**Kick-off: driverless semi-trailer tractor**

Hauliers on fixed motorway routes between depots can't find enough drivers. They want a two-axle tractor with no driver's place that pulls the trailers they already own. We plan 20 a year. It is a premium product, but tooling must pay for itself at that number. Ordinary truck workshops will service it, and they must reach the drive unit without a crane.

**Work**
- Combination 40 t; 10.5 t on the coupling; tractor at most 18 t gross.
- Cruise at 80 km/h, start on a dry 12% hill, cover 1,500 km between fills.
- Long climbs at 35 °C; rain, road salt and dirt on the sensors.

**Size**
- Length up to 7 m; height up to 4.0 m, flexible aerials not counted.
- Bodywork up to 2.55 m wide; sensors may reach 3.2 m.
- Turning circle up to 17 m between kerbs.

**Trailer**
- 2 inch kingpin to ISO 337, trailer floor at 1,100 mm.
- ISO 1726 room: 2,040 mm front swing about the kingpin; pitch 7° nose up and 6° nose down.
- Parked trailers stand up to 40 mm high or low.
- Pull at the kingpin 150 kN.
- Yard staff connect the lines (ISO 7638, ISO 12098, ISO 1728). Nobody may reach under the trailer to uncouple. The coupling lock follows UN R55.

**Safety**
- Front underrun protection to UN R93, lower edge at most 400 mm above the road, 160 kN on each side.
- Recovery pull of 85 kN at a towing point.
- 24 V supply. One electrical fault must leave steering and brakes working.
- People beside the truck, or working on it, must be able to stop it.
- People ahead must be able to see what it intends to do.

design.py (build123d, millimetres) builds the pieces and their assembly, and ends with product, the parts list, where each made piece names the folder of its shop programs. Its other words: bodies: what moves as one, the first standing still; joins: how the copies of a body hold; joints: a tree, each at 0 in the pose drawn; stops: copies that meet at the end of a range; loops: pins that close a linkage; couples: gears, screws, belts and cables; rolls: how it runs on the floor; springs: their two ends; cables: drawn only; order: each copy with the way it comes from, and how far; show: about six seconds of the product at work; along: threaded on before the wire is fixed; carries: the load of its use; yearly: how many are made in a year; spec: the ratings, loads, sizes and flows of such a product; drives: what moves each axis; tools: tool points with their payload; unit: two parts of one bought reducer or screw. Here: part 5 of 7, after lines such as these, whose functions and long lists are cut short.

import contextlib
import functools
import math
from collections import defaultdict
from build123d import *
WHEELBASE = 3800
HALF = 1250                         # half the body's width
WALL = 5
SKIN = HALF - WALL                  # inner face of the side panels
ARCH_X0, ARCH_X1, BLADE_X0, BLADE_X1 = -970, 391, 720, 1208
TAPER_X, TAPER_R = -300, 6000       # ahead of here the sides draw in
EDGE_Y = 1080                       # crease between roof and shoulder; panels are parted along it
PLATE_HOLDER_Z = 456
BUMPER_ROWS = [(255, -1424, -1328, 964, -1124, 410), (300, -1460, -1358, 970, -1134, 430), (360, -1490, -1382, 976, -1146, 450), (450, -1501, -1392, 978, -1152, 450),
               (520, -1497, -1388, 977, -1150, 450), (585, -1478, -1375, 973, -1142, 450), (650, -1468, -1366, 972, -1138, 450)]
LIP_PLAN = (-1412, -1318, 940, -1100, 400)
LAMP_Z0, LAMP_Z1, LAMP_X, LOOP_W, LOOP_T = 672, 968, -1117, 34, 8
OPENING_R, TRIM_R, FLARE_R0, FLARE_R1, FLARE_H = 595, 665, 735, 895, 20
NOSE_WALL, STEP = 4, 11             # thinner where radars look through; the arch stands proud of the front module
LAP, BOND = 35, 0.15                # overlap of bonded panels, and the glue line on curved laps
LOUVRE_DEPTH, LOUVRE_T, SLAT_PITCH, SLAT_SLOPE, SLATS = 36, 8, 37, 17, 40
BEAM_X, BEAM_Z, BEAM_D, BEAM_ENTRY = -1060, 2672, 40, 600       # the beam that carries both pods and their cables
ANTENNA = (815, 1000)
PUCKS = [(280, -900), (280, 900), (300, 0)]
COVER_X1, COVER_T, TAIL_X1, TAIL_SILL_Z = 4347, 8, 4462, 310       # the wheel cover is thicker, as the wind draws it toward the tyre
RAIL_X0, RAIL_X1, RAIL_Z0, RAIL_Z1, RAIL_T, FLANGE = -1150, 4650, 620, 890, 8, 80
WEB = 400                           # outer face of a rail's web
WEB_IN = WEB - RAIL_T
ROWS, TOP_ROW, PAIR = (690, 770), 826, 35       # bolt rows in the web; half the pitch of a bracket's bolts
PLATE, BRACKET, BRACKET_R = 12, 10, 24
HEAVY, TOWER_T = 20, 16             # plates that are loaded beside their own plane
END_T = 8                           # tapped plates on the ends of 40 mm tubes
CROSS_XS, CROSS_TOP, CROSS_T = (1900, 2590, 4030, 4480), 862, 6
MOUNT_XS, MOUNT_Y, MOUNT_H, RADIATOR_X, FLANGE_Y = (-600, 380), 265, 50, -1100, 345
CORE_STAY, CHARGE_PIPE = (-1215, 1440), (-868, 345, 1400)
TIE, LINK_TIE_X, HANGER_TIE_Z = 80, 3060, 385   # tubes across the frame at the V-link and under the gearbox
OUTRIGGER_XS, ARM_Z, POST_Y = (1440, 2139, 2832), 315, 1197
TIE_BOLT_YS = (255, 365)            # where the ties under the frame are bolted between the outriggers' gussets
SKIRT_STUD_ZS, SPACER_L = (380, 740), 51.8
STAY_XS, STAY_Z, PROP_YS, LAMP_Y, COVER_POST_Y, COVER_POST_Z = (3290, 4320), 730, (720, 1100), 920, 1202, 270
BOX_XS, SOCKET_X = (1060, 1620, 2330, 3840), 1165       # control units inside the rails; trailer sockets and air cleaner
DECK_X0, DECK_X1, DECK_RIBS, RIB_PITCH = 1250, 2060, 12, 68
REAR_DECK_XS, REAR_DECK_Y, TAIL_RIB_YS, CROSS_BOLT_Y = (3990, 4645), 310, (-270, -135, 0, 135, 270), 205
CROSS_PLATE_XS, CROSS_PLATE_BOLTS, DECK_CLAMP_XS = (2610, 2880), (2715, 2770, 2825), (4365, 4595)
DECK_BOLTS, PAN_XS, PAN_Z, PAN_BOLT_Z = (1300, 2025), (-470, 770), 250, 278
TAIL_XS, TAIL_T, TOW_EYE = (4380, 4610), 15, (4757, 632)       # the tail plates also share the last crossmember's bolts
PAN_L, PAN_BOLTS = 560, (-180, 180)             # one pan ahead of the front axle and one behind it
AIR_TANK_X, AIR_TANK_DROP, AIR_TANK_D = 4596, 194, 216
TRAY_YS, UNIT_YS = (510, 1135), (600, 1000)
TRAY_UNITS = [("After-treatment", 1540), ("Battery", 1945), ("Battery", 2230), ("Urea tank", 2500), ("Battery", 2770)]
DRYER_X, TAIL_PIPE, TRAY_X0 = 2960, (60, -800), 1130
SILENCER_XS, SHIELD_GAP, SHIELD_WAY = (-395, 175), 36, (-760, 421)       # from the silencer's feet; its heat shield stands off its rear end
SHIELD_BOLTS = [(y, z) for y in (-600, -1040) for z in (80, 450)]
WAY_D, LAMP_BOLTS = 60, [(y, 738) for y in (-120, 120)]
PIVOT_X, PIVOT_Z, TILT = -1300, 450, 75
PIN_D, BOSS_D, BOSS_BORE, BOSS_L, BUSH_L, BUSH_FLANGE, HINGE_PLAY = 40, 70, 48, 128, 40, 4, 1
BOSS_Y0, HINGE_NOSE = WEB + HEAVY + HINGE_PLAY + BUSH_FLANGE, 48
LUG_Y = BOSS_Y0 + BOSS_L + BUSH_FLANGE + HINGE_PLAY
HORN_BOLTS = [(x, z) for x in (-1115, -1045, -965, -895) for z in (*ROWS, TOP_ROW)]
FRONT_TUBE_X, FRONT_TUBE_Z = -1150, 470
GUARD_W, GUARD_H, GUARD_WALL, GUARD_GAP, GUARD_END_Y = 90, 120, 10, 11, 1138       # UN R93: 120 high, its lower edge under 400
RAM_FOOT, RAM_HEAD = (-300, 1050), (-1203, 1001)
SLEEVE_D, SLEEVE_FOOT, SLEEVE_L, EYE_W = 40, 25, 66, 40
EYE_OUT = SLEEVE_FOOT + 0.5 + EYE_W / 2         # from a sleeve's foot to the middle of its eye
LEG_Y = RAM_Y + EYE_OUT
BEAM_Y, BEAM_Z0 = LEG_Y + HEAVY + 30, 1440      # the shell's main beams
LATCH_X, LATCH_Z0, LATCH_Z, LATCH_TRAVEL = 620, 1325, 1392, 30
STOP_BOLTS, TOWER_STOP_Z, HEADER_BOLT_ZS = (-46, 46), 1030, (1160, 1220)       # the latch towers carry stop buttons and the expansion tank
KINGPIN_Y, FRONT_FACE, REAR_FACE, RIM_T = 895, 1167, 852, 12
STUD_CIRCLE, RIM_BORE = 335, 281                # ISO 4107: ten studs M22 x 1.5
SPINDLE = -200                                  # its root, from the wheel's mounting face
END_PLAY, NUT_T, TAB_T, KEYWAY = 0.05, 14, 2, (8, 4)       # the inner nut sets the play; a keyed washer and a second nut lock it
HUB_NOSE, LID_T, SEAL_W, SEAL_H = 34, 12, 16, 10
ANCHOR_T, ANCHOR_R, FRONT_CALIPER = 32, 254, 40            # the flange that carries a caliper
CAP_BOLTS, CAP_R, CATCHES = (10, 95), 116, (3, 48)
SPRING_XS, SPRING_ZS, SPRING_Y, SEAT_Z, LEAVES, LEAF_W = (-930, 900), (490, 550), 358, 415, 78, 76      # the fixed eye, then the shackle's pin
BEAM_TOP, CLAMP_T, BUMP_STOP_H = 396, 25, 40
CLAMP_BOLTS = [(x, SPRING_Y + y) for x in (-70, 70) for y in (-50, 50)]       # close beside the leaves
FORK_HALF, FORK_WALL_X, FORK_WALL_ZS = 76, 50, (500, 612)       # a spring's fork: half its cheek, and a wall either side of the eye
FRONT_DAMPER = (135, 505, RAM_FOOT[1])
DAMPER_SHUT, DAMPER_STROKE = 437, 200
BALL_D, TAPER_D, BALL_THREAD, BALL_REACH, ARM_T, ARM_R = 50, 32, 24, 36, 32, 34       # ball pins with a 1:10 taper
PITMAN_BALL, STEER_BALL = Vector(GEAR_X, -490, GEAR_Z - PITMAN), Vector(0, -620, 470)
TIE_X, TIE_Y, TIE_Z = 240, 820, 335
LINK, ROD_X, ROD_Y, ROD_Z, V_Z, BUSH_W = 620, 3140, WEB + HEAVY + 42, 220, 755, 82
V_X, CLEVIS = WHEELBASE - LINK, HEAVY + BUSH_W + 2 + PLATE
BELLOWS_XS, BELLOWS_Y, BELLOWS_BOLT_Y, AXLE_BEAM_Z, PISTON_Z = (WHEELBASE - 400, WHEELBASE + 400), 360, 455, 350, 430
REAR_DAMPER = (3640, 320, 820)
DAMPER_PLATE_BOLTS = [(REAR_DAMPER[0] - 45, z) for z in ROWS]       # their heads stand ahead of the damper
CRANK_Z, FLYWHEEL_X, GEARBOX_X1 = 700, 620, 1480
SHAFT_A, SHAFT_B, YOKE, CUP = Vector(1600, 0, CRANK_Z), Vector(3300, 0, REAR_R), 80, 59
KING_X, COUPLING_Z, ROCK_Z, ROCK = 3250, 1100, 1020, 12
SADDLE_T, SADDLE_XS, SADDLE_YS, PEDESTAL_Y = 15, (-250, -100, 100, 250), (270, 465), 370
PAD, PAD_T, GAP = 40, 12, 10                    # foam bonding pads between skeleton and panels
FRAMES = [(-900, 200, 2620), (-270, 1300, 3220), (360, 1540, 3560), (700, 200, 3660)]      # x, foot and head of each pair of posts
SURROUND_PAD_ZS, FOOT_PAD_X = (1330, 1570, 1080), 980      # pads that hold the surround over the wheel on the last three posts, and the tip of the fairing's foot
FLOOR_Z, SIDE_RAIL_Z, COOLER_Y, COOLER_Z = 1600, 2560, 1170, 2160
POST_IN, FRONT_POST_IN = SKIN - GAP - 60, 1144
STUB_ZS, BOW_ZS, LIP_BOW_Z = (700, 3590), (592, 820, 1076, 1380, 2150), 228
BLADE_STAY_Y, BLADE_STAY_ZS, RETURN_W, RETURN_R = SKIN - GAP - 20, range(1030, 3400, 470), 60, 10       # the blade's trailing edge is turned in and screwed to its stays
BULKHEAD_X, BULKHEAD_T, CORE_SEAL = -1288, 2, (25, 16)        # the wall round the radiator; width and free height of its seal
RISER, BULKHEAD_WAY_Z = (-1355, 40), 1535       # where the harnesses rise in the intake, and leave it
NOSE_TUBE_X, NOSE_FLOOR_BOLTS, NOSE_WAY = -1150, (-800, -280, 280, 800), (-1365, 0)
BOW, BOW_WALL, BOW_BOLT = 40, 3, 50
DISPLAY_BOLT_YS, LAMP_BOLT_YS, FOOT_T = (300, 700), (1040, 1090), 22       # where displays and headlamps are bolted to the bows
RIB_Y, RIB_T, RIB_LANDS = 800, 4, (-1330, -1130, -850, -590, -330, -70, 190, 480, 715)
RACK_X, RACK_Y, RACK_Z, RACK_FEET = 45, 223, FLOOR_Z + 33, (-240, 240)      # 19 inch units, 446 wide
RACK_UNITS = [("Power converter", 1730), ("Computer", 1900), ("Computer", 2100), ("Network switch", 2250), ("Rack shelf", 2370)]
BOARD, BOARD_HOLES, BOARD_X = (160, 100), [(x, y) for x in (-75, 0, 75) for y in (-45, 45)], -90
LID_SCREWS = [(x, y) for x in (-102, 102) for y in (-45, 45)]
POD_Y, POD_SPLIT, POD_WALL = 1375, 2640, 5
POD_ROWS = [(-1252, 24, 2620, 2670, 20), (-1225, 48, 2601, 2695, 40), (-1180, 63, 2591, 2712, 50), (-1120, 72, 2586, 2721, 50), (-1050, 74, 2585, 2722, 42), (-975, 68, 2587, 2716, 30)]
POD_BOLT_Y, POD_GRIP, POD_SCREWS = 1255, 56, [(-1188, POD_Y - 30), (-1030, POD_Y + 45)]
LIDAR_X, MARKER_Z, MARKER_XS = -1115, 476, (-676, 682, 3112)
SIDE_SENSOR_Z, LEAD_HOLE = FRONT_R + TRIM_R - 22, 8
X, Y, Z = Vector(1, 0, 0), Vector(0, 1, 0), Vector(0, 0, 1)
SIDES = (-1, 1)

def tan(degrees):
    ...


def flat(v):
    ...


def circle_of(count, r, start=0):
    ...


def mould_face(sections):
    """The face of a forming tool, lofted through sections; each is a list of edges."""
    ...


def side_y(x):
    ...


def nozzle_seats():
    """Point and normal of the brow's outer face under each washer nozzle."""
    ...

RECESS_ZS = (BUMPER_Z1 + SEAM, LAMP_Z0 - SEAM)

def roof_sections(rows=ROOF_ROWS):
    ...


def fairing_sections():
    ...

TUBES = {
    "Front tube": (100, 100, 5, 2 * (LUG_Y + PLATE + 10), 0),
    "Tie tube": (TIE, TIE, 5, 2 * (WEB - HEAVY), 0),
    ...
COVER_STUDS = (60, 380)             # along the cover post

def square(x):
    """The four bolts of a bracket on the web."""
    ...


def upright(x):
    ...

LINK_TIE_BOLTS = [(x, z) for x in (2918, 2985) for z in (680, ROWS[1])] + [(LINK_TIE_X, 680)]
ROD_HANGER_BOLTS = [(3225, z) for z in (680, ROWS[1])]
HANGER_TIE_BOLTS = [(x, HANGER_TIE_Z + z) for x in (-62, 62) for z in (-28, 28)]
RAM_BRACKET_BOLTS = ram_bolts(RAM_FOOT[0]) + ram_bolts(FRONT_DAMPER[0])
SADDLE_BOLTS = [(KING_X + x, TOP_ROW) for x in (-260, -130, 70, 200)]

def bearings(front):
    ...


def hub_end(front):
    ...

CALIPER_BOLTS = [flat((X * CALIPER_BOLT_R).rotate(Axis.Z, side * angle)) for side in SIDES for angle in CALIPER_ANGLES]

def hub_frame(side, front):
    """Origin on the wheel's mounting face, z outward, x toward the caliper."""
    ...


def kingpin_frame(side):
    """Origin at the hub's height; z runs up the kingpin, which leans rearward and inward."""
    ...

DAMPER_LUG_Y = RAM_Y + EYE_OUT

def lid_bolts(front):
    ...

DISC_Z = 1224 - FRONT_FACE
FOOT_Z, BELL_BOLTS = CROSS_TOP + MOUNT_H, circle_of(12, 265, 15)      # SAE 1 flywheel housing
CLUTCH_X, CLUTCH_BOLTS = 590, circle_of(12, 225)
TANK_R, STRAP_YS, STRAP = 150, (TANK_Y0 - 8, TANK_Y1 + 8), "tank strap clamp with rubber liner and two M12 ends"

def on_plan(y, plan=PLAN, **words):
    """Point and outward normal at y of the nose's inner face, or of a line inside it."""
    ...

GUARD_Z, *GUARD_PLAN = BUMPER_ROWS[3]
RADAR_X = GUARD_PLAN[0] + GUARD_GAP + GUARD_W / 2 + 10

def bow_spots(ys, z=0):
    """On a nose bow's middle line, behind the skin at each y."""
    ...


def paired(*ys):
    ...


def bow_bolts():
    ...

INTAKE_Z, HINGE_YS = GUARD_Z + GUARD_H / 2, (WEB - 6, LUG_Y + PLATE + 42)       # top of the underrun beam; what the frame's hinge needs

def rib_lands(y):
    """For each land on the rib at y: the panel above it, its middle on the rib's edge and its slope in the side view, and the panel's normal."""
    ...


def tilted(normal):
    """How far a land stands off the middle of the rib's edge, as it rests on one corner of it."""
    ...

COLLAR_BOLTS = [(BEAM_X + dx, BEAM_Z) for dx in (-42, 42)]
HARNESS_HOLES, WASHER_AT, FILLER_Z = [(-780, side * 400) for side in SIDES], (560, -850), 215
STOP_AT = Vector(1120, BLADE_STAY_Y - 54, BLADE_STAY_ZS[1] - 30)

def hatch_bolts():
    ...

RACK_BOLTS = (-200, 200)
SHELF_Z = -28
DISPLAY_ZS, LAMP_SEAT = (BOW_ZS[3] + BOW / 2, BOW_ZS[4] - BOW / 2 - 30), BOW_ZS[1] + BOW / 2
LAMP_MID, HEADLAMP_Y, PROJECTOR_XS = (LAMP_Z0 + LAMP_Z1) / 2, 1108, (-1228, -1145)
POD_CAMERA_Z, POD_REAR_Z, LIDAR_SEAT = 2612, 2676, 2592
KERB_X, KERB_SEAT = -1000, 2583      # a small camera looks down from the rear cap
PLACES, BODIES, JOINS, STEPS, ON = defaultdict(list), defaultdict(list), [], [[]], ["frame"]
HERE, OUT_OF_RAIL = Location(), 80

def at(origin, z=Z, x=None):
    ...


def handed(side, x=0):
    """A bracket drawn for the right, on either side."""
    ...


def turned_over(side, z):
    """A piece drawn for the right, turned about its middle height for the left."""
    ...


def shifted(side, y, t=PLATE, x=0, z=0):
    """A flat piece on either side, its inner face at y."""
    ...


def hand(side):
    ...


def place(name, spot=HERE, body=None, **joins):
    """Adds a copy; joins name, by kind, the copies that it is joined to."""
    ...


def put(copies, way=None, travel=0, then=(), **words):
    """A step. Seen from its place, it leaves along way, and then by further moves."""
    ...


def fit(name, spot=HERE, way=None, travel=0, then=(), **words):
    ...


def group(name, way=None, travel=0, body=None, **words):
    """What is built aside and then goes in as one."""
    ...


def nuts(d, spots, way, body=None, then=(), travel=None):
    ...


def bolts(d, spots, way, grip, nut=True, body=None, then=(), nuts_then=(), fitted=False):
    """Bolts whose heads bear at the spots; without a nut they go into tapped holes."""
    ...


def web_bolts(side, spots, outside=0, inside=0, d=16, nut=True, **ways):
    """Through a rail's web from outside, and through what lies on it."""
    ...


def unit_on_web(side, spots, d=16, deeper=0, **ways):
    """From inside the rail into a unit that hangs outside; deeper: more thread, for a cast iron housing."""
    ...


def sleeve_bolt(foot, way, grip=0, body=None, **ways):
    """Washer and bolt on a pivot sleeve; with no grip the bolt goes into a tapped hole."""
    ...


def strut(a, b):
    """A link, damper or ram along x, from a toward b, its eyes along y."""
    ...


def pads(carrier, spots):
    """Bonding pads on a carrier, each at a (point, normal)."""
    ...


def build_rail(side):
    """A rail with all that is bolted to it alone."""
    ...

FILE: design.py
def build_ladder():
    build_rail(-1)
    put([place("Crossmember", Pos(X=x)) for x in CROSS_XS], Y, 120)
    with group("link tie", Y, 120):
        tie = fit("Tie tube", at((LINK_TIE_X, HEAVY - WEB, V_Z), Z, Y))
        for side in SIDES:
            fit("Link cheek", shifted(side, WEB_IN - SLEEVE_L - HEAVY, HEAVY), Y * side, 90, weld=tie)
            fit("Link plate", shifted(side, WEB_IN - PLATE), Y * side, 20, weld=tie)
        fit("V-link", Pos(V_X, 0, V_Z), X, 100, body="V-link")
        for side in SIDES:
            fit("Pivot sleeve", at((V_X, side * WEB_IN, V_Z), Y * -side), Y * side, 60)
    build_rail(1)
    with group("frame head", -X, 450):
        beam = fit("Front tube", at((FRONT_TUBE_X, -TUBES["Front tube"][3] / 2, FRONT_TUBE_Z), Z, Y))
        for side in SIDES:
            spring_fork(side, 0, fit("Hinge plate", shifted(side, WEB, HEAVY), Y * side, 200, weld=beam))
            fit(f"Hinge lug {hand(side)}", HERE, Y * side, 40, weld=beam)
    with group("tail", X, 320):
        cover = fit("Tail cover")
        fit("Radar", at((4824, 0, 707), -X, Y), -X, 40, glue=cover)
        for side in SIDES:
            fit("Tail plate", shifted(side, WEB, TAIL_T), Y * side, 20, weld=cover)
    for side in SIDES:
        inward = (Y * -side * OUT_OF_RAIL,)
        web_bolts(side, [spot for x in CROSS_XS[:-1] for spot in square(x)], inside=CROSS_T, nuts_then=inward)
        web_bolts(side, square(CROSS_XS[-1]), TAIL_T, CROSS_T, nuts_then=inward)
        web_bolts(side, HORN_BOLTS[:-1], HEAVY, nuts_then=inward)
        web_bolts(side, [spot for x in TAIL_XS for spot in upright(x)], TAIL_T, nuts_then=inward)
        web_bolts(side, LINK_TIE_BOLTS, HEAVY, PLATE, 20, nuts_then=inward, fitted=True)
        web_bolts(side, [(V_X, V_Z)], HEAVY, SLEEVE_L + HEAVY, 20, fitted=True)
    fit("Cross plate", HERE, Z, 20)
    for side in SIDES:
        bolts(12, [(x, side * FLANGE_Y, RAIL_Z1 + CROSS_T) for x in CROSS_PLATE_BOLTS], -Z, CROSS_T + RAIL_T, nuts_then=(Y * -side * OUT_OF_RAIL, Z * -300))


def spring_fork(side, end, hanger):
    """Walls and inner cheek of the fork for the front (0) or rear (1) end of a leaf spring."""
    x, y = SPRING_XS[end], WEB - BUSH_W - 2
    walls = put([place("Fork wall", shifted(side, y, BUSH_W + 2, x + dx), weld=hanger) for dx in (-FORK_WALL_X - PLATE, FORK_WALL_X)], Y * -side, 20)
    fit(("Front fork cheek", "Rear fork cheek")[end], shifted(side, y - PLATE, PLATE, x), Y * -side, 20, weld=walls)


def build_brackets(side):
    out = Y * side
    put([place("Engine bracket", handed(side, x)) for x in MOUNT_XS], -out, 100)
    web_bolts(side, [spot for x in MOUNT_XS for spot in square(x)], inside=HEAVY)
    mounts = [Vector(x, side * MOUNT_Y, CROSS_TOP) for x in MOUNT_XS] + [Vector(RADIATOR_X, side * FLANGE_Y, RAIL_Z1)]
    put([place(name, Pos(spot)) for name, spot in zip(("Engine mount", "Engine mount", "Radiator mount"), mounts)], Z, 50)
    nuts(16, [spot - Z * t for spot, t in zip(mounts, (HEAVY, HEAVY, RAIL_T))], -Z)
    with group(f"{hand(side)} spring hanger", out, 120):
        spring_fork(side, 1, fit("Spring hanger", shifted(side, WEB, HEAVY, SPRING_XS[1])))
    with group(f"{hand(side)} rod hanger", out, 30):
        hanger = fit("Rod hanger", shifted(side, WEB, HEAVY))
        webs = put([place("Hanger web", shifted(side, WEB + HEAVY, BUSH_W + 2, ROD_X, ROD_Z) * Rot(Y=turn), weld=hanger) for turn in (0, -90)], out, 20)
        fit("Hanger cheek", shifted(side, WEB + HEAVY + BUSH_W + 2, PLATE, ROD_X, ROD_Z), out, 20, weld=webs)
    bolts(20, [(x, side * WEB_IN, z) for x, z in ROD_HANGER_BOLTS], out, RAIL_T + HEAVY, fitted=True)
    put([*(place("Ram bracket", shifted(side, WEB, HEAVY, x)) for x in (RAM_FOOT[0], FRONT_DAMPER[0])), place("Latch tower", handed(side, LATCH_X)), place("Saddle angle", handed(side, KING_X)),
         *(place("Air spring bracket", handed(side, x)) for x in BELLOWS_XS)], out, 30)
    web_bolts(side, square(SPRING_XS[1]) + RAM_BRACKET_BOLTS, HEAVY)
    for xs, t in (((LATCH_X,), TOWER_T), (BELLOWS_XS, BRACKET)):
        web_bolts(side, [spot for x in xs for spot in square(x)], t)
    web_bolts(side, SADDLE_BOLTS, RAIL_T)
    fit("Damper plate", shifted(side, WEB_IN - HEAVY, HEAVY), -out, 100)
    web_bolts(side, DAMPER_PLATE_BOLTS, inside=HEAVY)
    boxes = ("Brake controller", "Power box", "Brake controller", "Brake modulator") if side < 0 else ("Brake modulator", "Brake controller", "Brake modulator", "Height valve")
    put([place(name, handed(side, x)) for name, x in zip(boxes, BOX_XS)], -out, 100)
    web_bolts(side, [spot for x in BOX_XS for spot in upright(x)], d=12, nut=False)
    put([place("Latch body", handed(side, LATCH_X)), place("Latch bolt", handed(side, LATCH_X), f"{hand(side)} latch")], Z, 30)
    bolts(12, [(LATCH_X + dx, side * BEAM_Y, LATCH_Z0 - TOWER_T) for dx in (-55, 55)], Z, TOWER_T, False)
    fit("Stop button", at((LATCH_X, side * (WEB + TOWER_T), TOWER_STOP_Z), Z, out), out, 20)
    bolts(8, [(LATCH_X, side * WEB, TOWER_STOP_Z + dz) for dz in STOP_BOLTS], out, TOWER_T, False)
    fit("Bump stop", Pos(0, side * FLANGE_Y, RAIL_Z0), -Z, 30)
    nuts(12, [(0, side * FLANGE_Y, RAIL_Z0 + RAIL_T)], Z)
    for k, x in enumerate(OUTRIGGER_XS, 1):
        with group(f"{hand(side)} outrigger {k}", out, 30):
            arm = fit("Outrigger arm", at((x, side * WEB, ARM_Z - 30), Z, out))
            leg = fit("Outrigger leg", at((x, side * (WEB + 30), ARM_Z), Y, Z), Z, 20, weld=arm)
            for face in SIDES:
                spot = Pos(x, side * (WEB + 30), ARM_Z - 30) * Rot(Z=90 * side) * shifted(face, 30, CROSS_T)
                fit("Outrigger gusset", spot, X * -side * face, 20, weld=[arm, leg])
            fit("Skirt post", at((x, side * (POST_Y + 20), ARM_Z), Y, Z), Z, 20, weld=arm)
        put([place("Crush sleeve", at((x, side * (WEB + 30), z), Y)) for z in ROWS], Z, 140)
        for y, way in zip(TRAY_YS if side < 0 else STRAP_YS, (-out, out)):
            fit("Crush sleeve", Pos(x, side * y, ARM_Z - 30), way, 140)
    web_bolts(side, [spot for x in OUTRIGGER_XS for spot in upright(x)], 60)
    put([place("Pan strap", shifted(side, WEB, CROSS_T, x)) for x in PAN_XS], out, 20)
    web_bolts(side, [spot for x in PAN_XS for spot in upright(x)], CROSS_T)


def build_stays(side):
    """What carries wing, wheel cover and rear lamp."""
    out = Y * side
    for x, end in zip(STAY_XS, ("front", "rear")):
        with group(f"{hand(side)} {end} wing stay", out, 30):
            foot = fit("Stay foot", shifted(side, WEB, BRACKET, x))
            stay = fit("Wing stay", at((x, side * (WEB + BRACKET), STAY_Z), Z, out), out, 20, weld=foot)
            fit("Cover post", at((x, side * (COVER_POST_Y + 20), COVER_POST_Z), Y, Z), out, 20, weld=stay)
            if end == "rear":
                arm = fit("Lamp arm", Pos(x + 20, side * LAMP_Y, STAY_Z), X, 20, weld=stay)
                fit("Lamp plate", Pos(Y=side * LAMP_Y), X, 20, weld=arm)
                fit("Rear lamp", Pos(Y=side * LAMP_Y), X, 20)
                bolts(8, [(x + 20 + TUBES["Lamp arm"][3], side * LAMP_Y + y, z) for y, z in LAMP_BOLTS], X, CROSS_T, False)
    web_bolts(side, [spot for x in STAY_XS for spot in upright(x)], BRACKET, then=(Y * side * 55, X * -60))


def ball_nut(centre, way, body):
    fit("Ball pin nut", at(centre + way * (BALL_REACH + ARM_T), way), way, 35, body=body)


# ---------------------------------------------------------------- axles
def build_hub(side, front, carrier):
    hub, out, body = hub_frame(side, front), Y * side, f"{'front' if front else 'rear'} {hand(side)} wheel"
    spot = lambda x, y, z: hub.from_local_coords((x, y, z))
    names = ("Hub", "Inner wheel bearing", "Hub seal", "Outer wheel bearing", "Spindle nut", "Tab washer") if front else \
        ("Rear hub", "Rear inner bearing", "Rear hub seal", "Rear outer bearing", "Rear spindle nut", "Rear tab washer")
    casting, inner, seal, outer, nut, washer = names
    with group(f"{body} hub", out, hub_end(front) - SPINDLE, body):
        copy = fit(casting, hub.location)
        fit(inner, hub.location, -out, 160, press=copy)
        fit(seal, hub.location, -out, 20, press=copy)
    fit(outer, hub.location, out, 90, body=body, press=copy)
    for name, z in ((nut, 0), (washer, NUT_T), (nut, NUT_T + TAB_T)):
        fit(name, hub.location * Pos(Z=bearings(front)[1][3] + END_PLAY + z), out, 60, body=carrier)
    fit("Front caliper" if front else "Rear caliper", hub.location, hub.x_dir, 140, body=carrier)
    bolts(20, [spot(*c, SPINDLE - ANCHOR_T) for c in CALIPER_BOLTS], out, ANCHOR_T, False, carrier)
    fit("Hub cap" if front else "Half shaft", hub.location, out, 30 if front else 1000, body=body)
    bolts(16, [spot(*c, hub_end(front) + LID_T) for c in lid_bolts(front)], -out, LID_T, False, body)


def build_wheel(side, front):
    hub, out, axle = hub_frame(side, front), Y * side, "Front" if front else "Rear"
    body, discs = f"{axle.lower()} {hand(side)} wheel", [hub.location] + [hub.location * Pos(Z=2 * RIM_T) * Rot(X=180)] * (not front)
    for spot in discs:
        put([place(f"{axle} rim", spot, body), place(f"{axle} tyre", spot, body)], out, 420)
    put([place("Wheel nut", hub.location * Pos(*c, RIM_T * len(discs)), body) for c in circle_of(10, STUD_CIRCLE / 2)], out, 50)
    if front:
        catches = put([place("Disc catch", hub.location * Pos(*c, 68), body) for c in circle_of(*CATCHES)], out, 15)
        fit("Wheel disc", at(hub.origin + out * DISC_Z, out, X), out, 50, body=body, glue=catches)


def damper(name, foot, length):
    """Both parts of an upright damper whose lower eye is at foot."""
    spot = strut(foot, foot + Z)
    return [place("Damper body", spot, name), place("Damper rod", spot * Pos(X=length - DAMPER_SHUT), f"{name} rod")]


def build_front_axle():
    damper_x, foot, head = FRONT_DAMPER
    with group("front axle", -Z, 900, "front axle"):
        beam, arms = fit("Axle beam"), {}
        for side in SIDES:
            out, knuckle, kingpin = Y * side, f"{hand(side)} knuckle", kingpin_frame(side)
            with group(knuckle, kingpin.y_dir * side, 20, knuckle, then=(kingpin.x_dir * -380,)):
                arms[side] = fit(f"Knuckle {hand(side)}")
                if side < 0:
                    pitman_pin = place("Ball pin", at(PITMAN_BALL, -Y), "pitman arm")
                    put([place("Drag link", body="drag link"), pitman_pin, place("Ball pin", Pos(STEER_BALL), press=arms[side])], -Z, 110)
                    ball_nut(STEER_BALL, Z, knuckle)
            fit("Thrust bearing", kingpin.location, -kingpin.x_dir, 110)
            fit("Kingpin", kingpin.location, kingpin.z_dir, 250, press=beam)
            build_hub(side, True, knuckle)
            lug = Vector(damper_x, side * DAMPER_LUG_Y, foot)
            fit("Pivot sleeve", at(lug, -out), -out, 20)
            put(damper(f"front {hand(side)} damper", lug - out * EYE_OUT, head - foot), -out, 60)
            sleeve_bolt(lug, -out)
            fit("Pivot sleeve", at((damper_x, side * (WEB + HEAVY), head), out), -out, 60, body="frame")
            fit("Leaf spring", Pos(Y=side * SPRING_Y), Z, 100)
            fit("Spring clamp", Pos(0, side * SPRING_Y, SEAT_Z + LEAVES), Z, 30)
            bolts(20, [(x, side * y, SEAT_Z + LEAVES + CLAMP_T) for x, y in CLAMP_BOLTS], -Z, LEAVES + CLAMP_T, False)
        ends = {side: Vector(TIE_X, side * TIE_Y, TIE_Z) for side in SIDES}
        put([place("Tie rod", body="tie rod"), *(place("Ball pin", Pos(ends[side]), f"{hand(side)} knuckle", press=arms[side]) for side in SIDES)], -Z, 110)
        for side in SIDES:
            ball_nut(ends[side], Z, f"{hand(side)} knuckle")
    for side in SIDES:
        out = Y * side
        heads = [Vector(x, side * (WEB + HEAVY), z) for x, z in zip(SPRING_XS, SPRING_ZS)]
        put([place("Spring pin", at(spot, out, X)) for spot in heads], out, 150)
        put([place("Grease nipple", at(spot + out * 10, out)) for spot in heads], out, 15)
        put([place("Large washer", at(spot - out * CLEVIS, -out)) for spot in heads], -out, 35)
        nuts(20, [spot - out * (CLEVIS + 4) for spot in heads], -out)
        sleeve_bolt(Vector(damper_x, side * (WEB + HEAVY), head), Y * side, HEAVY)
    fit("Pitman arm", HERE, -Y, 100, body="pitman arm", press=pitman_pin)
    ball_nut(PITMAN_BALL, -Y, "pitman arm")
    with group("hanger tie", -Z, 150):
        tie = fit("Tie tube", at((SPRING_XS[1], HEAVY - WEB, HANGER_TIE_Z), Z, Y))
        for side in SIDES:
            fit("Tie plate", shifted(side, WEB - HEAVY, HEAVY, SPRING_XS[1]), Y * side, 20, weld=tie)
    for side in SIDES:
        bolts(16, [(SPRING_XS[1] + x, side * (WEB + HEAVY), z) for x, z in HANGER_TIE_BOLTS], Y * -side, 2 * HEAVY)


def build_rear_axle():
    damper_x, foot, head = REAR_DAMPER
    with group("rear axle", -Z, 750, "rear axle"):
        put([place("Axle housing"), place("Differential", body="differential"), place("Pinion", body="pinion")])
        for side in SIDES:
            out, lug = Y * side, Vector(damper_x, side * WEB, foot)
            build_hub(side, False, "rear axle")
            for x in BELLOWS_XS:
                spot = Pos(Y=side * BELLOWS_Y) * handed(side, x)
                put([place("Air spring piston", spot), place("Air bellows", spot * Pos(Z=PISTON_Z)), place("Air spring top", spot, "frame")], Z, 40)
            bolts(16, [(x, side * BELLOWS_Y, AXLE_BEAM_Z - 60) for x in BELLOWS_XS], Z, 60, False)
            fit("Pivot sleeve", at(lug, out), out, 20)
            put(damper(f"rear {hand(side)} damper", lug + out * EYE_OUT, head - foot), out, 60)
            sleeve_bolt(lug, out)
            fit("Pivot sleeve", at((damper_x, side * WEB, head), out), -out, 60, body="frame")
    bolts(20, [(WHEELBASE, 54, V_Z)], -Y, BUSH_W + 2 + 2 * PLATE, body="rear axle", fitted=True)
    for side in SIDES:
        bolts(12, [(x + dx, side * BELLOWS_BOLT_Y, RAIL_Z0 + BRACKET) for x in BELLOWS_XS for dx in (-PAIR, PAIR)], -Z, BRACKET, False)
        sleeve_bolt(Vector(damper_x, side * WEB, head), Y * side, RAIL_T + HEAVY, nuts_then=(Y * -side * OUT_OF_RAIL,))


def build_driveline():
    with group("power unit", Z, 1100):
        put([place("Engine"), place("Crankshaft", body="crankshaft")])
        fit("Clutch", HERE, X, 40, body="crankshaft")
        bolts(8, [(CLUTCH_X + 6, u, CRANK_Z + v) for u, v in CLUTCH_BOLTS], -X, 6, False, "crankshaft")
        put([place("Gearbox"), place("Input shaft", body="input shaft"), place("Output shaft", body="output shaft")], X, 80)
        for side in SIDES:
            bolts(12, [(FLYWHEEL_X + 20, u, CRANK_Z + v) for u, v in BELL_BOLTS if u * side > 0], -X, 20, False)
    for side in SIDES:
        bolts(16, [(x, side * MOUNT_Y, FOOT_Z + 25) for x in MOUNT_XS], -Z, 25, False, then=(Y * side * 250,))
    with group("radiator", Z, 950):
        core = fit("Radiator")
        fit("Radiator seal", HERE, -X, 20, glue=core)
    for side in SIDES:
        bolts(16, [(RADIATOR_X, side * FLANGE_Y, RAIL_Z1 + MOUNT_H + 25)], -Z, 25, False, then=(Y * side * 150,))
        out, (foot, head) = Y * side, (Vector(x, side * (WEB + HEAVY), z) for x, z in (HORN_BOLTS[-1], CORE_STAY))
        fit("Isolator", at(head - out * 30, out), out, 30)
        fit("Radiator stay", strut(foot, head) * shifted(side, 0, CROSS_T), out, 20)
        bolts(8, [head + out * CROSS_T], -out, CROSS_T, False)
        web_bolts(side, HORN_BOLTS[-1:], HEAVY + CROSS_T, nuts_then=(-out * OUT_OF_RAIL,))
    for side in SIDES:
        fit("Air tank", Pos(sum(CROSS_XS[:2]) / 2, side * CROSS_BOLT_Y, CROSS_TOP - CROSS_T) * Rot(Z=90), -Z, 80, (Y * side * -110, Z * -620))
    bolts(12, [(x, side * CROSS_BOLT_Y, CROSS_TOP) for x in CROSS_XS[:2] for side in SIDES], -Z, CROSS_T, False)
    along = strut((0, 0, 0), SHAFT_B - SHAFT_A)
    put([place("Flange yoke", Pos(SHAFT_A), "output shaft"), place("Joint cross", Pos(SHAFT_A) * along, "front cross"), place("Shaft tube", Pos(SHAFT_A) * along, "shaft tube"),
         place("Slip yoke", Pos(SHAFT_B) * along, "slip yoke"), place("Joint cross", Pos(SHAFT_B) * along, "rear cross"),
         place("Flange yoke", Pos(SHAFT_B) * Rot(Z=180), "pinion")], -Z, 750)
    for centre, way, body in ((SHAFT_A, -X, "output shaft"), (SHAFT_B, X, "pinion")):
        for pair in (circle_of(4, 75, 45)[:2], circle_of(4, 75, 45)[2:]):
            bolts(14, [centre + way * (YOKE - 14) + Vector(0, u, v) for u, v in pair], way, 14, False, body)
    fit("Lower link", Pos(ROD_X, 0, ROD_Z), -Z, 150, body="lower link")
    for side in SIDES:
        for x, body in ((ROD_X, "frame"), (ROD_X + LINK, "rear axle")):
            bolts(20, [(x, side * (ROD_Y + 54), ROD_Z)], Y * -side, CLEVIS, body=body, fitted=True)


# ---------------------------------------------------------------- what the frame carries
def build_equipment():
    for k, x in enumerate(OUTRIGGER_XS, 1):
        with group(f"outrigger tie {k}", -Z, 80):
            fit("Outrigger tie", at((x, -TUBES["Outrigger tie"][3] / 2, ARM_Z - 30), X, Y))
            for y in TIE_BOLT_YS:
                for side in SIDES:
                    fit("Crush sleeve", at((x, side * y, ARM_Z - 30), X), Y * side, 170)
    bolts(16, [(x - 30 - CROSS_T, y, ARM_Z - 30) for x in OUTRIGGER_XS for y in paired(*TIE_BOLT_YS)], X, 60 + 2 * CROSS_T)
    with group("deck", Z, 120):
        deck = fit("Deck plate")
        put([place("Deck rib", at((DECK_X0 + 30 + k * RIB_PITCH, 5 - WEB, RAIL_Z1 + 13), Z, Y), weld=deck) for k in range(DECK_RIBS)], Z, 20)
    for side, unit in zip(SIDES, ("Trailer sockets", "Air cleaner")):
        inward = Y * -side * OUT_OF_RAIL
        for x in DECK_BOLTS:
            web_bolts(side, [(x, TOP_ROW)], 3, d=12, nuts_then=(inward, X * (100 if x > CROSS_XS[0] else 220)))
        fit(unit, Pos(X=SOCKET_X), Z, 700)
        unit_on_web(side, upright(SOCKET_X), 12, then=(inward,))
    fit("Expansion tank", HERE, Y, 200)
    bolts(12, [(LATCH_X, WEB, z) for z in HEADER_BOLT_ZS], Y, TOWER_T, False)
    fit("Air tank", Pos(AIR_TANK_X, 0, RAIL_Z0), -Z, 400)
    put([place("Belly pan", Pos(X=x)) for x in PAN_XS], -Z, 100)
    for side in SIDES:
        bolts(12, [(AIR_TANK_X, side * FLANGE_Y, RAIL_Z0 + RAIL_T)], -Z, RAIL_T, False, then=(Y * -side * OUT_OF_RAIL,))
        bolts(12, [(x + dx, side * (WEB + CROSS_T), PAN_BOLT_Z) for x in PAN_XS for dx in PAN_BOLTS], Y * -side, CROSS_T + 3)
    with group("rear deck", Z, 100):
        deck = fit("Rear deck")
        put([place("Tail rib", Pos(REAR_DECK_XS[0] + 15, y, CROSS_TOP + 3 + TUBES["Tail rib"][1] / 2), weld=deck) for y in TAIL_RIB_YS], Z, 20)
    for x in CROSS_XS[2:]:
        bolts(12, [(x, side * CROSS_BOLT_Y, CROSS_TOP + 3) for side in SIDES], -Z, 3 + CROSS_T, nuts_then=(Z * -100, X * (4255 - x)))
    for side in SIDES:
        put([place("Deck clamp", handed(side, x)) for x in DECK_CLAMP_XS], Z, 40)
        for x in DECK_CLAMP_XS:
            bolts(12, [(x, side * FLANGE_Y, RAIL_Z1 + 12)], -Z, 12 + RAIL_T, nuts_then=(Z * -40, Y * side * (CROSS_BOLT_Y - FLANGE_Y), Z * -85, X * (4255 - x)))
    put([place("Tank cushion", Pos(X=x), glue=f"Outrigger arm-{k}") for k, x in enumerate(OUTRIGGER_XS, len(OUTRIGGER_XS) + 1)], Z, 700)
    tank = fit("Fuel tank", HERE, -X, 100, (Z * 700,))
    for x in OUTRIGGER_XS:
        put([place("Tank strap", Pos(X=x)), place("Strap liner", Pos(X=x), clamp=tank)], Z, 720)
    nuts(12, [(x, y, ARM_Z - 60) for x in OUTRIGGER_XS for y in STRAP_YS], -Z)
    fit("Equipment tray", HERE, -X, 130, (Z * 700,))
    bolts(12, [(x, -y, ARM_Z + 4) for x in OUTRIGGER_XS for y in TRAY_YS], -Z, 64)
    with group("silencer", Z, 650):
        feet, x = Vector(TRAY_UNITS[0][1], 0, ARM_Z + 4), SILENCER_XS[1] + SHIELD_GAP + 3
        fit("After-treatment", Pos(feet))
        shield = fit("Heat shield", Pos(feet), X, 20)
        bolts(8, [feet + (x, *spot) for spot in SHIELD_BOLTS], -X, 3, False)
        fit("Grommet", at(feet + (x, *SHIELD_WAY), -X), X, 15, press=shield)
    put([place(name, Pos(x, 0, ARM_Z + 4)) for name, x in (*TRAY_UNITS[1:], ("Air dryer", DRYER_X))], Z, 650)
    bolts(12, [(x, -y, ARM_Z) for _, x in TRAY_UNITS for y in UNIT_YS] + [(DRYER_X, -y, ARM_Z) for y in (750, 850)], Z, 4, False)


def build_coupling():
    king, top = Pos(X=KING_X), RAIL_Z1 + SADDLE_T
    with group("coupling", Z, 100):
        put([*(place("Pedestal", handed(side, KING_X)) for side in SIDES), place("Coupling plate", king, "coupling"), place("Coupling jaw", king, "jaw"),
             place("Lock bar", king, "lock bar"), place("Release cylinder", king, "coupling"), place("Handle catch", king, "handle catch"),
             place("Catch cylinder", king, "coupling"), place("Lock spring", at(LOCK_SPRING[1], Y), "coupling"),
             place("Jaw spring", at(JAW_SPRING[1], Z, Vector(JAW_SPRING[0]) - Vector(JAW_SPRING[1])), "coupling")])
        fit("Saddle plate", king * Pos(Z=RAIL_Z1), -Z, 50)
        for side in SIDES:
            bolts(16, [(KING_X + side * SADDLE_XS[2], s * SADDLE_YS[0], top + 18) for s in SIDES], -Z, 18 + SADDLE_T, then=(X * side * 500,))
    for side in SIDES:
        for xs, above in ((SADDLE_XS[::3], 0), (SADDLE_XS[1:3], 18)):
            bolts(16, [(KING_X + x, side * SADDLE_YS[1], top + above) for x in xs], -Z, above + SADDLE_T + RAIL_T)


def build_wing(side):
    """The wing is bonded while its props stand bolted in place. For a wheel change it comes off with them: four bolts, up 22, and out to the side."""
    seat, lands = STAY_Z + 20, []
    for x, name in zip(STAY_XS, ("Front wing prop", "Rear wing prop")):
        *_, length, mitre = TUBES[name]
        for y in PROP_YS:
            with group(f"{hand(side)} {name.lower()} {y}", Z, 30):
                prop = fit(name, at((x, side * y, seat + END_T), X, Z))
                fit("End plate", Pos(x, side * y, seat), -Z, 20, weld=prop)
            lands += pads(prop, [((x, side * y, seat + END_T + length), Vector(-tan(mitre), 0, 1).normalized())])
    bolts(8, [(x, side * y, STAY_Z - 20) for x in STAY_XS for y in PROP_YS], Z, 40, False)
    wing = fit(f"Wing {hand(side)}", HERE, Z, 300, glue=lands)
    fit(f"Wing crown {hand(side)}", HERE, Z, 200, glue=wing)


def build_sides(side):
    """Wheels, wing, wheel cover and skirt."""
    out, name = Y * side, hand(side)
    build_wheel(side, False)
    build_wing(side)
    studs = [Vector(x, side * (SKIN - 3), COVER_POST_Z + z) for x in STAY_XS for z in COVER_STUDS]
    with group(f"{name} wheel cover", out, 70):
        cover = fit("Wheel cover", shifted(side, SKIN, COVER_T))
        joint = fit("Sill strip", shifted(side, SKIN - WALL, WALL), -out, 10, glue=cover)
        sill = fit("Cover sill", shifted(side, SKIN, COVER_T), out, 10, glue=joint)
        fit("Tail sill", shifted(side, SKIN - WALL, WALL), -out, 10, glue=sill)
        fit("Tail border", shifted(side, SKIN - WALL, WALL), -out, 10, glue=cover)
        put([place("Cover stud", at(spot, out, X), glue=cover) for spot in studs], -out, 10)
    nuts(8, [spot - out * 40 for spot in studs], -out)
    studs = [Vector(x, side * (POST_Y + 40), z) for x in OUTRIGGER_XS for z in SKIRT_STUD_ZS]
    with group(f"{name} skirt", out, 70):
        backing = fit("Skirt backing", shifted(side, SKIN - WALL, WALL))
        put([place("Cover stud", at(spot, out, X), glue=backing) for spot in studs], -out, 10)
        put([place(f"Short skirt {name}", glue=backing), place(f"Long skirt {name}", glue=backing), place("Skirt sill", shifted(side, SKIN, WALL), glue=backing),
             place("Marker lamp", at((MARKER_XS[2], side * SKIN, MARKER_Z), out, X), glue=backing), *[place("Flap", glue=backing) for _ in range(side < 0)]], out, 60)
    nuts(8, [spot - out * 40 for spot in studs], -out)


# ---------------------------------------------------------------- shell
def post_y(k):
    return (POST_IN if k else FRONT_POST_IN) + 30

def build_skeleton():
    """The welded frame of the shell. Returns its members by use."""
    weldment, floor, pivot = defaultdict(list), FLOOR_Z - 30, lambda side, y: Vector(PIVOT_X, side * y, PIVOT_Z)
    for k, (x, _, _) in enumerate(FRAMES):
        half = post_y(k) - 30
        weldment["floor"].append(place("Cross tube" if k else "Front cross tube", at((x, -half, floor), Z, Y)))
    beams = {side: place("Main beam", Pos(FRAMES[3][0] + 30 - TUBES["Main beam"][3], side * BEAM_Y, BEAM_Z0 + 50), weld=weldment["floor"]) for side in SIDES}
    put([beams[-1]])
    put(weldment["floor"], Z, 20)
    put([beams[1]], -Z, 20)
    fit("Nose tube", at((NOSE_TUBE_X, -TUBES["Nose tube"][3] / 2, floor), Z, Y), Z, 20, weld=list(beams.values()))
    for side in SIDES:
        out = Y * side
        leg = fit("Hinge leg", shifted(side, LEG_Y, HEAVY), -out, 20, weld=beams[side])
        weldment["legs"].append(leg)
        weldment["bosses"].append(fit("Hinge boss", at(pivot(side, BOSS_Y0), out, -Z), out, 120, weld=leg))
        fit("Latch tongue", shifted(side, BEAM_Y - PLATE / 2, x=LATCH_X), -Z, 20, weld=beams[side])
        posts = weldment[side] = put([place(name, at((x, side * post_y(k), z0), Y, Z), weld=weldment["floor"][k])
                                      for k, (name, (x, z0, _)) in enumerate(zip(("Front post", "Middle post", "Arch post", "Rear post"), FRAMES))], out, 20)
        put([place("Side rail", Pos(FRAMES[k][0] + 30, side * post_y(k), z), weld=posts[k:k + 2]) for k in (0, 1) for z in (floor, SIDE_RAIL_Z)]
            + [place("Short rail", Pos(FRAMES[2][0] + 30, side * COOLER_Y, z), weld=posts[2:]) for z in (floor, COOLER_Z - 30)], out, 110)
        weldment["stubs", side] = put([place("Panel stay", Pos(FRAMES[3][0] + 30, side * post_y(3), z), weld=posts[3]) for z in STUB_ZS], X, 20)
        stays = weldment["stays", side] = put([place("Blade stay", Pos(FRAMES[3][0] + 30, side * BLADE_STAY_Y, z), weld=posts[3]) for z in BLADE_STAY_ZS], X, 20)
        put([place("End plate", at((BLADE_X1 - WALL, side * BLADE_STAY_Y, z), -X, Y), weld=stay) for z, stay in zip(BLADE_STAY_ZS, stays)], X, 20)
        fit("Button plate", Pos(STOP_AT.X, side * STOP_AT.Y, STOP_AT.Z), -out, 20, weld=stays[1])
    weldment["top"] = put([place("Cross tube" if k else "Front cross tube", at((x, 30 - post_y(k), z - 30), Z, Y), weld=[weldment[side][k] for side in SIDES])
                           for k, (x, _, z) in enumerate(FRAMES)], Z, 80)
    front_posts = [weldment[side][0] for side in SIDES]
    bulkhead = fit("Bulkhead", HERE, -X, 120, weld=[*beams.values(), *weldment["legs"]])
    weldment["guard"] = fit("Underrun beam", Pos(Z=GUARD_Z), -X, 100, weld=[*weldment["legs"], *front_posts])
    intake_floor = fit("Intake floor", HERE, -X, 220, weld=[weldment["guard"], bulkhead])
    weldment["bows"] = put([place("Nose bow", Pos(Z=z), weld=[*front_posts, *[bulkhead] * (z < FLOOR_Z)]) for z in BOW_ZS], -X, 100)
    weldment["lip bow"] = fit("Lip bow", Pos(Z=LIP_BOW_Z), -X, 100, weld=front_posts)
    ribs = put([place("Roof rib", shifted(side, RIB_Y, RIB_T), weld=[*weldment["top"], weldment["bows"][-1]]) for side in SIDES]
               + [place("Middle rib", Pos(Y=-RIB_T / 2), weld=weldment["top"])], Z, 50)
    for side, copy in zip((*SIDES, 0), ribs):
        y = abs(side) * (RIB_Y + RIB_T / 2)
        for panel, spot, _, normal in rib_lands(y):
            up = Vector(normal.X, side * normal.Y, normal.Z).normalized()
            seat = at(Vector(spot.X, side * y, spot.Y) + up * tilted(normal), up, Y.cross(up))
            weldment["lands"].append((panel, fit("Rib land", seat, up, 10, weld=copy), seat, up))
    for side, boss in zip(SIDES, weldment["bosses"]):       # after the last weld, and after boring
        for y, way in ((BOSS_Y0, Y * -side), (BOSS_Y0 + BOSS_L, Y * side)):
            fit("Hinge bush", at(pivot(side, y), way), way, 50, press=boss)
        fit("Grease nipple", at(pivot(side, BOSS_Y0 + BOSS_L / 2) - Z * BOSS_D / 2, -Z), -Z, 15)
        fit("Grommet", at((RISER[0], side * RISER[1], INTAKE_Z + BULKHEAD_T), -Z), Z, 15, press=intake_floor)
        fit("Grommet", at((BULKHEAD_X, side * RISER[1], BULKHEAD_WAY_Z), X), -X, 15, press=bulkhead)
    return weldment


def build_electronics(weldment):
    top = FLOOR_Z + 3
    floor = fit("Floor", Pos(Z=FLOOR_Z), X, 1700, glue=weldment["floor"])
    put([place("Grommet", at((*spot, top), -Z), press=floor) for spot in HARNESS_HOLES], Z, 15)
    nose_floor = fit("Nose floor", Pos(Z=FLOOR_Z), -X, 600)
    fit("Grommet", at((*NOSE_WAY, top), -Z), Z, 15, press=nose_floor)
    bolts(8, [(NOSE_TUBE_X, y, top) for y in NOSE_FLOOR_BOLTS], -Z, 63)
    fit("Washer tank", Pos(*WASHER_AT, top), Z, 30)
    bolts(8, [(WASHER_AT[0], WASHER_AT[1] + y, FLOOR_Z) for y in (-120, 120)], Z, 3, False)
    feet = [Vector(RACK_X + x, side * (RACK_Y + 35), top) for x in RACK_FEET for side in SIDES]
    put([place("Isolator", Pos(spot)) for spot in feet], Z, 30)
    nuts(8, [spot - Z * 3 for spot in feet], -Z)
    with group("rack", X, 1000):
        fit("Rack side", handed(-1, RACK_X))
        with group("shelf", Y, 20):
            level = RACK_UNITS[-1][1] + SHELF_Z
            shelf, posts = fit("Rack shelf", Pos(RACK_X, 0, RACK_UNITS[-1][1])), [Pos(RACK_X + BOARD_X + x, y, level) for x, y in BOARD_HOLES]
            put([place("Standoff", post * Pos(Z=-2), press=shelf) for post in posts], Z, 15)
            fit("Safety board", Pos(RACK_X + BOARD_X, 0, level + 6), Z, 60)
            put([place("Board screw", post * Pos(Z=7.6)) for post in posts], Z, 15)
            fit("Board cover", Pos(RACK_X + BOARD_X, 0, level), Z, 60)
            bolts(6, [(RACK_X + BOARD_X + x, y, level - 2) for x, y in LID_SCREWS], Z, 2, False)
            fit("Navigation unit", Pos(RACK_X + 130, 0, level), Z, 60)
            bolts(8, [(RACK_X + 130, y, level - 2) for y in (-50, 50)], Z, 2, False)
        put([place(name, Pos(RACK_X, 0, z)) for name, z in RACK_UNITS[:-1]], Y, 20)
        fit("Rack side", handed(1, RACK_X), Y, 20)
        for side in SIDES:
            spots = lambda units: [(RACK_X + x, side * (RACK_Y + 3), z) for x in RACK_BOLTS for _, z in units]
            bolts(8, spots(RACK_UNITS[:-1]), Y * -side, 3, False)
            bolts(8, spots(RACK_UNITS[-1:]), Y * -side, 5)
    bolts(8, [(*flat(spot), RACK_Z + 3) for spot in feet], -Z, 3, False)
    for side in SIDES:
        x = (FRAMES[2][0] + FRAMES[3][0]) / 2
        fit("Cooler", Pos(0, side * COOLER_Y, COOLER_Z) * handed(side, x), Y * side, 200)
        bolts(12, [(x + dx, side * COOLER_Y, COOLER_Z - 60) for dx in (-60, 60)], Z, 60, False)
    with group("rear wall", X, 500):
        x = FRAMES[3][0] + 30
        wall = fit("Rear wall", Pos(X=x), glue=[weldment["floor"][3], weldment["top"][3], *(weldment[side][3] for side in SIDES)])
        put([place("Clinch nut", at((x, *spot), -X), press=wall) for spot in hatch_bolts()], -X, 10)
    fit("Service hatch", Pos(X=x), X, 20)
    bolts(6, [(x + 4, *spot) for spot in hatch_bolts()], -X, 4, False)
    put([place("Stop button", Pos(STOP_AT.X, side * STOP_AT.Y, STOP_AT.Z)) for side in SIDES], X, 20)
    bolts(8, [(STOP_AT.X - CROSS_T, side * STOP_AT.Y, STOP_AT.Z + dz) for side in SIDES for dz in STOP_BOLTS], X, CROSS_T, False)
    nose = bow_bolts()[0].X
    fit("Front sensor head", Pos(nose, 0, BOW_ZS[-1] + 20), -X, 150)
    bolts(8, [(nose, side * BOW_BOLT, BOW_ZS[-1] - 20) for side in SIDES], Z, 40, False)


RADAR_Z = GUARD_Z - GUARD_H / 2 - 42        # it hangs under the guard, and looks out below the number plate


def build_nose(weldment):
    bows = dict(zip(BOW_ZS, weldment["bows"]))

    def on_bow(z, ys):
        return pads(bows[z], [(spot - normal * GAP + Z * z, normal) for spot, normal in map(on_plan, ys)])

    def from_below(z, ys, then=()):
        bolts(8, bow_spots(ys, z - BOW / 2), Z, BOW, False, then=then)

    fit("Radar", at((RADAR_X + 15, 0, RADAR_Z), -X, -Y), -X, 60)
    bolts(8, [(RADAR_X, y, RADAR_Z - 42) for y in paired(BOW_BOLT)], Z, 84, False)
    with group("upper display", -X, 200):
        fit("Upper display")
        put([place("Isolator", Pos(spot)) for spot in bow_spots(paired(DISPLAY_BOLT_YS[1]), DISPLAY_ZS[1])], Z, 30)
    from_below(BOW_ZS[3], paired(*DISPLAY_BOLT_YS))
    bolts(8, bow_spots(paired(DISPLAY_BOLT_YS[1]), BOW_ZS[4] + BOW / 2), -Z, BOW, False)
    on_guard = pads(weldment["guard"], [(spot - normal * GUARD_GAP + Z * GUARD_Z, normal) for y in paired(300, 700, 1080) for spot, normal in [on_plan(y, GUARD_PLAN)]])
    bumper = fit("Bumper", HERE, -X, 600, glue=[*on_guard, *on_bow(BOW_ZS[0], paired(700, 1080, 1190))])
    x = min(row[1] for row in BUMPER_ROWS) - NOSE_WALL + 4
    fit("Plate holder", Pos(x - PAD_T + 1, 0, PLATE_HOLDER_Z), -X, 30, glue=pads(bumper, [((x, y, PLATE_HOLDER_Z), -X) for y in paired(150)]))
    shared = [*on_bow(BOW_ZS[2], paired(900, 1190)), *on_bow(BOW_ZS[3], paired(350))]
    lands = [*shared, *on_bow(BOW_ZS[2], paired(350)), *on_bow(BOW_ZS[1], paired(1190))]
    with group("lamp band", -X, 600):
        band = fit("Lamp band", glue=lands)
        for side in SIDES:
            fit("Lamp recess", turned_over(side, sum(RECESS_ZS) / 2), Y * -side, 20, glue=band)
    for side in SIDES:
        with group(f"{hand(side)} lamp", on_plan(side * HEADLAMP_Y)[1], 120):
            lamp = fit(f"Headlamp {hand(side)}")
            fit("Position lamp", turned_over(side, LAMP_MID), on_plan(side * HEADLAMP_Y)[1], 50, glue=lamp)
        from_below(BOW_ZS[1], [side * y for y in LAMP_BOLT_YS], (X * 480, Y * side * 400))      # from the wheel arch
    with group("lower display", -X, 300):
        display = fit("Lower display")
        for dz, way in ((0, -Z), (LAMP_Z1 - LOOP_W - LAMP_Z0, Z)):
            fit("Light bar", Pos(Z=dz), way, 10, glue=display)
            for side in SIDES:
                fit("Light corner", Pos(Z=dz) * turned_over(side, LAMP_Z0 + LOOP_W / 2), way, 10, glue=display)
    from_below(BOW_ZS[1], paired(*DISPLAY_BOLT_YS), (Z * -128, X * -200))       # through the lower intake
    fit("Mask", HERE, -X, 600, glue=[*shared, *on_bow(BOW_ZS[3], paired(900, 1190)), *on_bow(BOW_ZS[4], paired(350, 900, 1190))])


def on_top(mould, x, y, wall):
    """Point and normal of a roof panel's outer face."""
    spot, normal = mould.find_intersection_points(Axis((x, y, 0), Z))[0]
    normal *= math.copysign(1, normal.Z)
    return spot + normal * wall, normal


def build_roof(weldment):
    lands = defaultdict(list)
    for panel, land, seat, up in weldment["lands"]:
        lands[panel].append(fit("Roof pad", seat * Pos(Z=RIB_T), up, 15, glue=land))
    for side in SIDES:
        fit("Beam collar", at((BEAM_X, side * RIB_Y, BEAM_Z), Y * -side, X), Y * -side, 20)
        bolts(8, [(x, side * (RIB_Y + RIB_T), z) for x, z in COLLAR_BOLTS], Y * -side, RIB_T, False)
    brow = fit("Brow", HERE, Vector(-2, 0, 1).normalized(), 600, glue=lands["Brow-1"])
    fit("Visor", HERE, -X, 30, glue=brow)
    for spot, normal in nozzle_seats():
        seal = fit("Nozzle seal", at(spot, normal), normal, 10, glue=brow)
        fit("Washer nozzle", at(spot, normal), normal, 30, glue=seal)
    fit("Sensor beam", at((BEAM_X, 30 - POD_Y, BEAM_Z), Z, Y), Y, 2700, clamp=["Beam collar-1", "Beam collar-2"])
    fairing = fit("Fairing top", HERE, Z, 150, glue=lands["Fairing top-1"])
    roof = fit("Roof", HERE, Z, 150, glue=lands["Roof-1"])
    tops = mould_face(fairing_sections()), mould_face(roof_sections())
    put([place("Antenna", Pos(on_top(tops[0], ANTENNA[0], side * ANTENNA[1], 0)[0]), glue=fairing) for side in SIDES], Z, 40)
    put([place("Navigation antenna", at(spot, normal, Y.cross(normal)), glue=roof) for spot, normal in (on_top(tops[1], *c, WALL) for c in PUCKS)], Z, 30)


def build_flank(side, weldment):
    out, name = Y * side, hand(side)

    def on_post(k, *zs, dx=0):
        return pads(weldment[side][k], [((FRAMES[k][0] + dx, side * (post_y(k) + 30), z), out) for z in zs])

    def on_stay(stay, z, *xs):
        return pads(stay, [((x, side * (post_y(3) + 30), z), out) for x in xs])

    (low, high), stays = zip(weldment["stubs", side], STUB_ZS), list(zip(weldment["stays", side], BLADE_STAY_ZS))
    front = [*on_post(0, 480, 900), *on_post(1, SURROUND_PAD_ZS[0])]
    rear, sill = [*on_post(2, SURROUND_PAD_ZS[1]), *on_post(3, SURROUND_PAD_ZS[2]), *on_stay(*low, 920, 1010)], on_post(3, 221)
    with group(f"{name} surround", out, 80):
        trim = fit(f"Arch trim {name}")
        halves = [fit(f"{end} surround {name}", HERE, out, 40, glue=[trim, *lands]) for end, lands in (("Front", front), ("Rear", rear))]
        fit("Shell sill", shifted(side, SKIN, WALL), out, 20, glue=[trim, *sill])
        fit(f"Arch seal {name}", HERE, out, 20, glue=trim)
        fit("Side sensor", at((0, side * (SKIN + FLARE_H - BOND), SIDE_SENSOR_Z), out, X), out, 20, glue=trim)
        for x, half in zip(MARKER_XS, halves):
            normal = Vector(min(x - TAPER_X, 0) / TAPER_R, side, 0).normalized()
            fit("Marker lamp", at((x, side * (side_y(x) + WALL), MARKER_Z), normal, Z.cross(normal)), out, 20, glue=half)
    fit(f"Arch side {name}", HERE, out, 80, glue=[*on_post(0, 1300, 1950, 2560), *on_post(1, 1700, 2350, 3000), *on_post(2, 1800, 2550, 3300)])
    shoulder = fit(f"Shoulder {name}", HERE, out, 200, glue=[*on_post(1, 3195), *on_post(2, 3470, 3530)])
    cheek = fit(f"Cheek {name}", HERE, out, 200, glue=[*on_post(3, 3540, 3630), *on_stay(*high, 860, 1010)])
    for bead, panels in (("Roof bead", ["Roof-1", shoulder]), ("Fairing bead", ["Fairing top-1", cheek])):
        put([place(bead, Pos(Y=(side - 1) * EDGE_Y), glue=panels)], in_place="poured")
    lands = on_post(3, 1900, 2600, 3300, dx=-5)
    with group(f"{name} fairing side", out, 80):
        panel = fit(f"Fairing side {name}", glue=lands)
        fit("Louvre", shifted(side, HALF - LOUVRE_DEPTH, LOUVRE_T), out, 50, glue=panel)
    fit("Fairing foot", shifted(side, SKIN, WALL), out, 30, glue=[*on_post(3, 1420, 1660, dx=-5), *on_stay(*stays[0], FOOT_PAD_X)])
    fit(f"Blade {name}", HERE, out, 70, glue=[*on_stay(*stays[0], 1120), *(p for stay in stays[1:] for p in on_stay(*stay, 760, 990))])
    put([place("Shoulder screw", at((BLADE_X1 - WALL, side * BLADE_STAY_Y, z), X)) for z in BLADE_STAY_ZS], X, 20)
    with group(f"{name} pod", out, 260):
        y = side * POD_Y
        top = fit(f"Pod top {name}")
        fit("Camera", at((POD_ROWS[-1][0], y, POD_REAR_Z), X), X, 50, glue=top)
        bottom = fit(f"Pod bottom {name}", HERE, -Z, 20)
        put([place("Pod screw", at((u, side * v, POD_SPLIT - 8), -Z)) for u, v in POD_SCREWS], -Z, 70)
        fit("Camera", at((POD_ROWS[0][0], y, POD_CAMERA_Z), -X), -X, 50, glue=bottom)
        fit("Pod lidar", at((LIDAR_X, y, LIDAR_SEAT - 12), -Z, -X), -Z, 50, glue=bottom)
        fit("Kerb camera", at((KERB_X, y, KERB_SEAT), -Z), -Z, 30, glue=bottom)
    bolts(8, [(BEAM_X + POD_GRIP / 2, side * POD_BOLT_Y, BEAM_Z)], -X, POD_GRIP, then=(X * 80,), nuts_then=(X * -60,))


def build_shell():
    feet = {side: Vector(RAM_FOOT[0], side * (WEB + HEAVY), RAM_FOOT[1]) for side in SIDES}
    with group("shell", Z, 130, "shell", then=(X * -40, Z * 1400), aside={f"Latch bolt-{k}": [0, side * LATCH_TRAVEL, 0] for k, side in enumerate(SIDES, 1)}):
        weldment = build_skeleton()
        build_electronics(weldment)
        for side in SIDES:
            out, head = Y * side, Vector(RAM_HEAD[0], side * LEG_Y, RAM_HEAD[1])
            spot = strut(feet[side] + out * EYE_OUT, head - out * EYE_OUT)
            fit("Pivot sleeve", at(head, -out), -out, 20)
            put([place("Ram barrel", spot, f"{hand(side)} ram"), place("Ram rod", spot, f"{hand(side)} ram rod")], -out, 60)
            sleeve_bolt(head, -out, HEAVY)
            fit("Pivot sleeve", at(feet[side], out), -out, 60, body="frame")
    for side in SIDES:
        out, from_road = Y * side, (X * 150, Z * -380)
        fit("Hinge pin", at((PIVOT_X, side * WEB, PIVOT_Z), -out), -out, 205)
        fit("Large washer", at((PIVOT_X, side * (LUG_Y + PLATE), PIVOT_Z), out), out, 40, from_road)
        nuts(20, [(PIVOT_X, side * (LUG_Y + PLATE + 4), PIVOT_Z)], out, then=from_road)
        sleeve_bolt(feet[side], out, HEAVY, nuts_then=(Z * 180, out * 1100))
        build_wheel(side, True)
    ON.append("shell")
    build_nose(weldment)
    lands = pads(weldment["lip bow"], [(spot - normal * GAP + Z * LIP_BOW_Z, normal) for y in (0, *paired(300, 600, 880, 1090)) for spot, normal in [on_plan(y, LIP_PLAN, step=0)]])
    fit("Lip", HERE, -X, 900, glue=lands + [p for side in SIDES for p in pads(weldment[side][0], [((FRAMES[0][0], side * (post_y(0) + 30), 225), Y * side)])])
    build_roof(weldment)
    for side in SIDES:
        build_flank(side, weldment)
    ON.pop()


def build_tractor():
    build_ladder()
    build_front_axle()
    build_rear_axle()
    build_driveline()
    build_coupling()
    build_equipment()
    for side in SIDES:
        build_sides(side)
    build_shell()
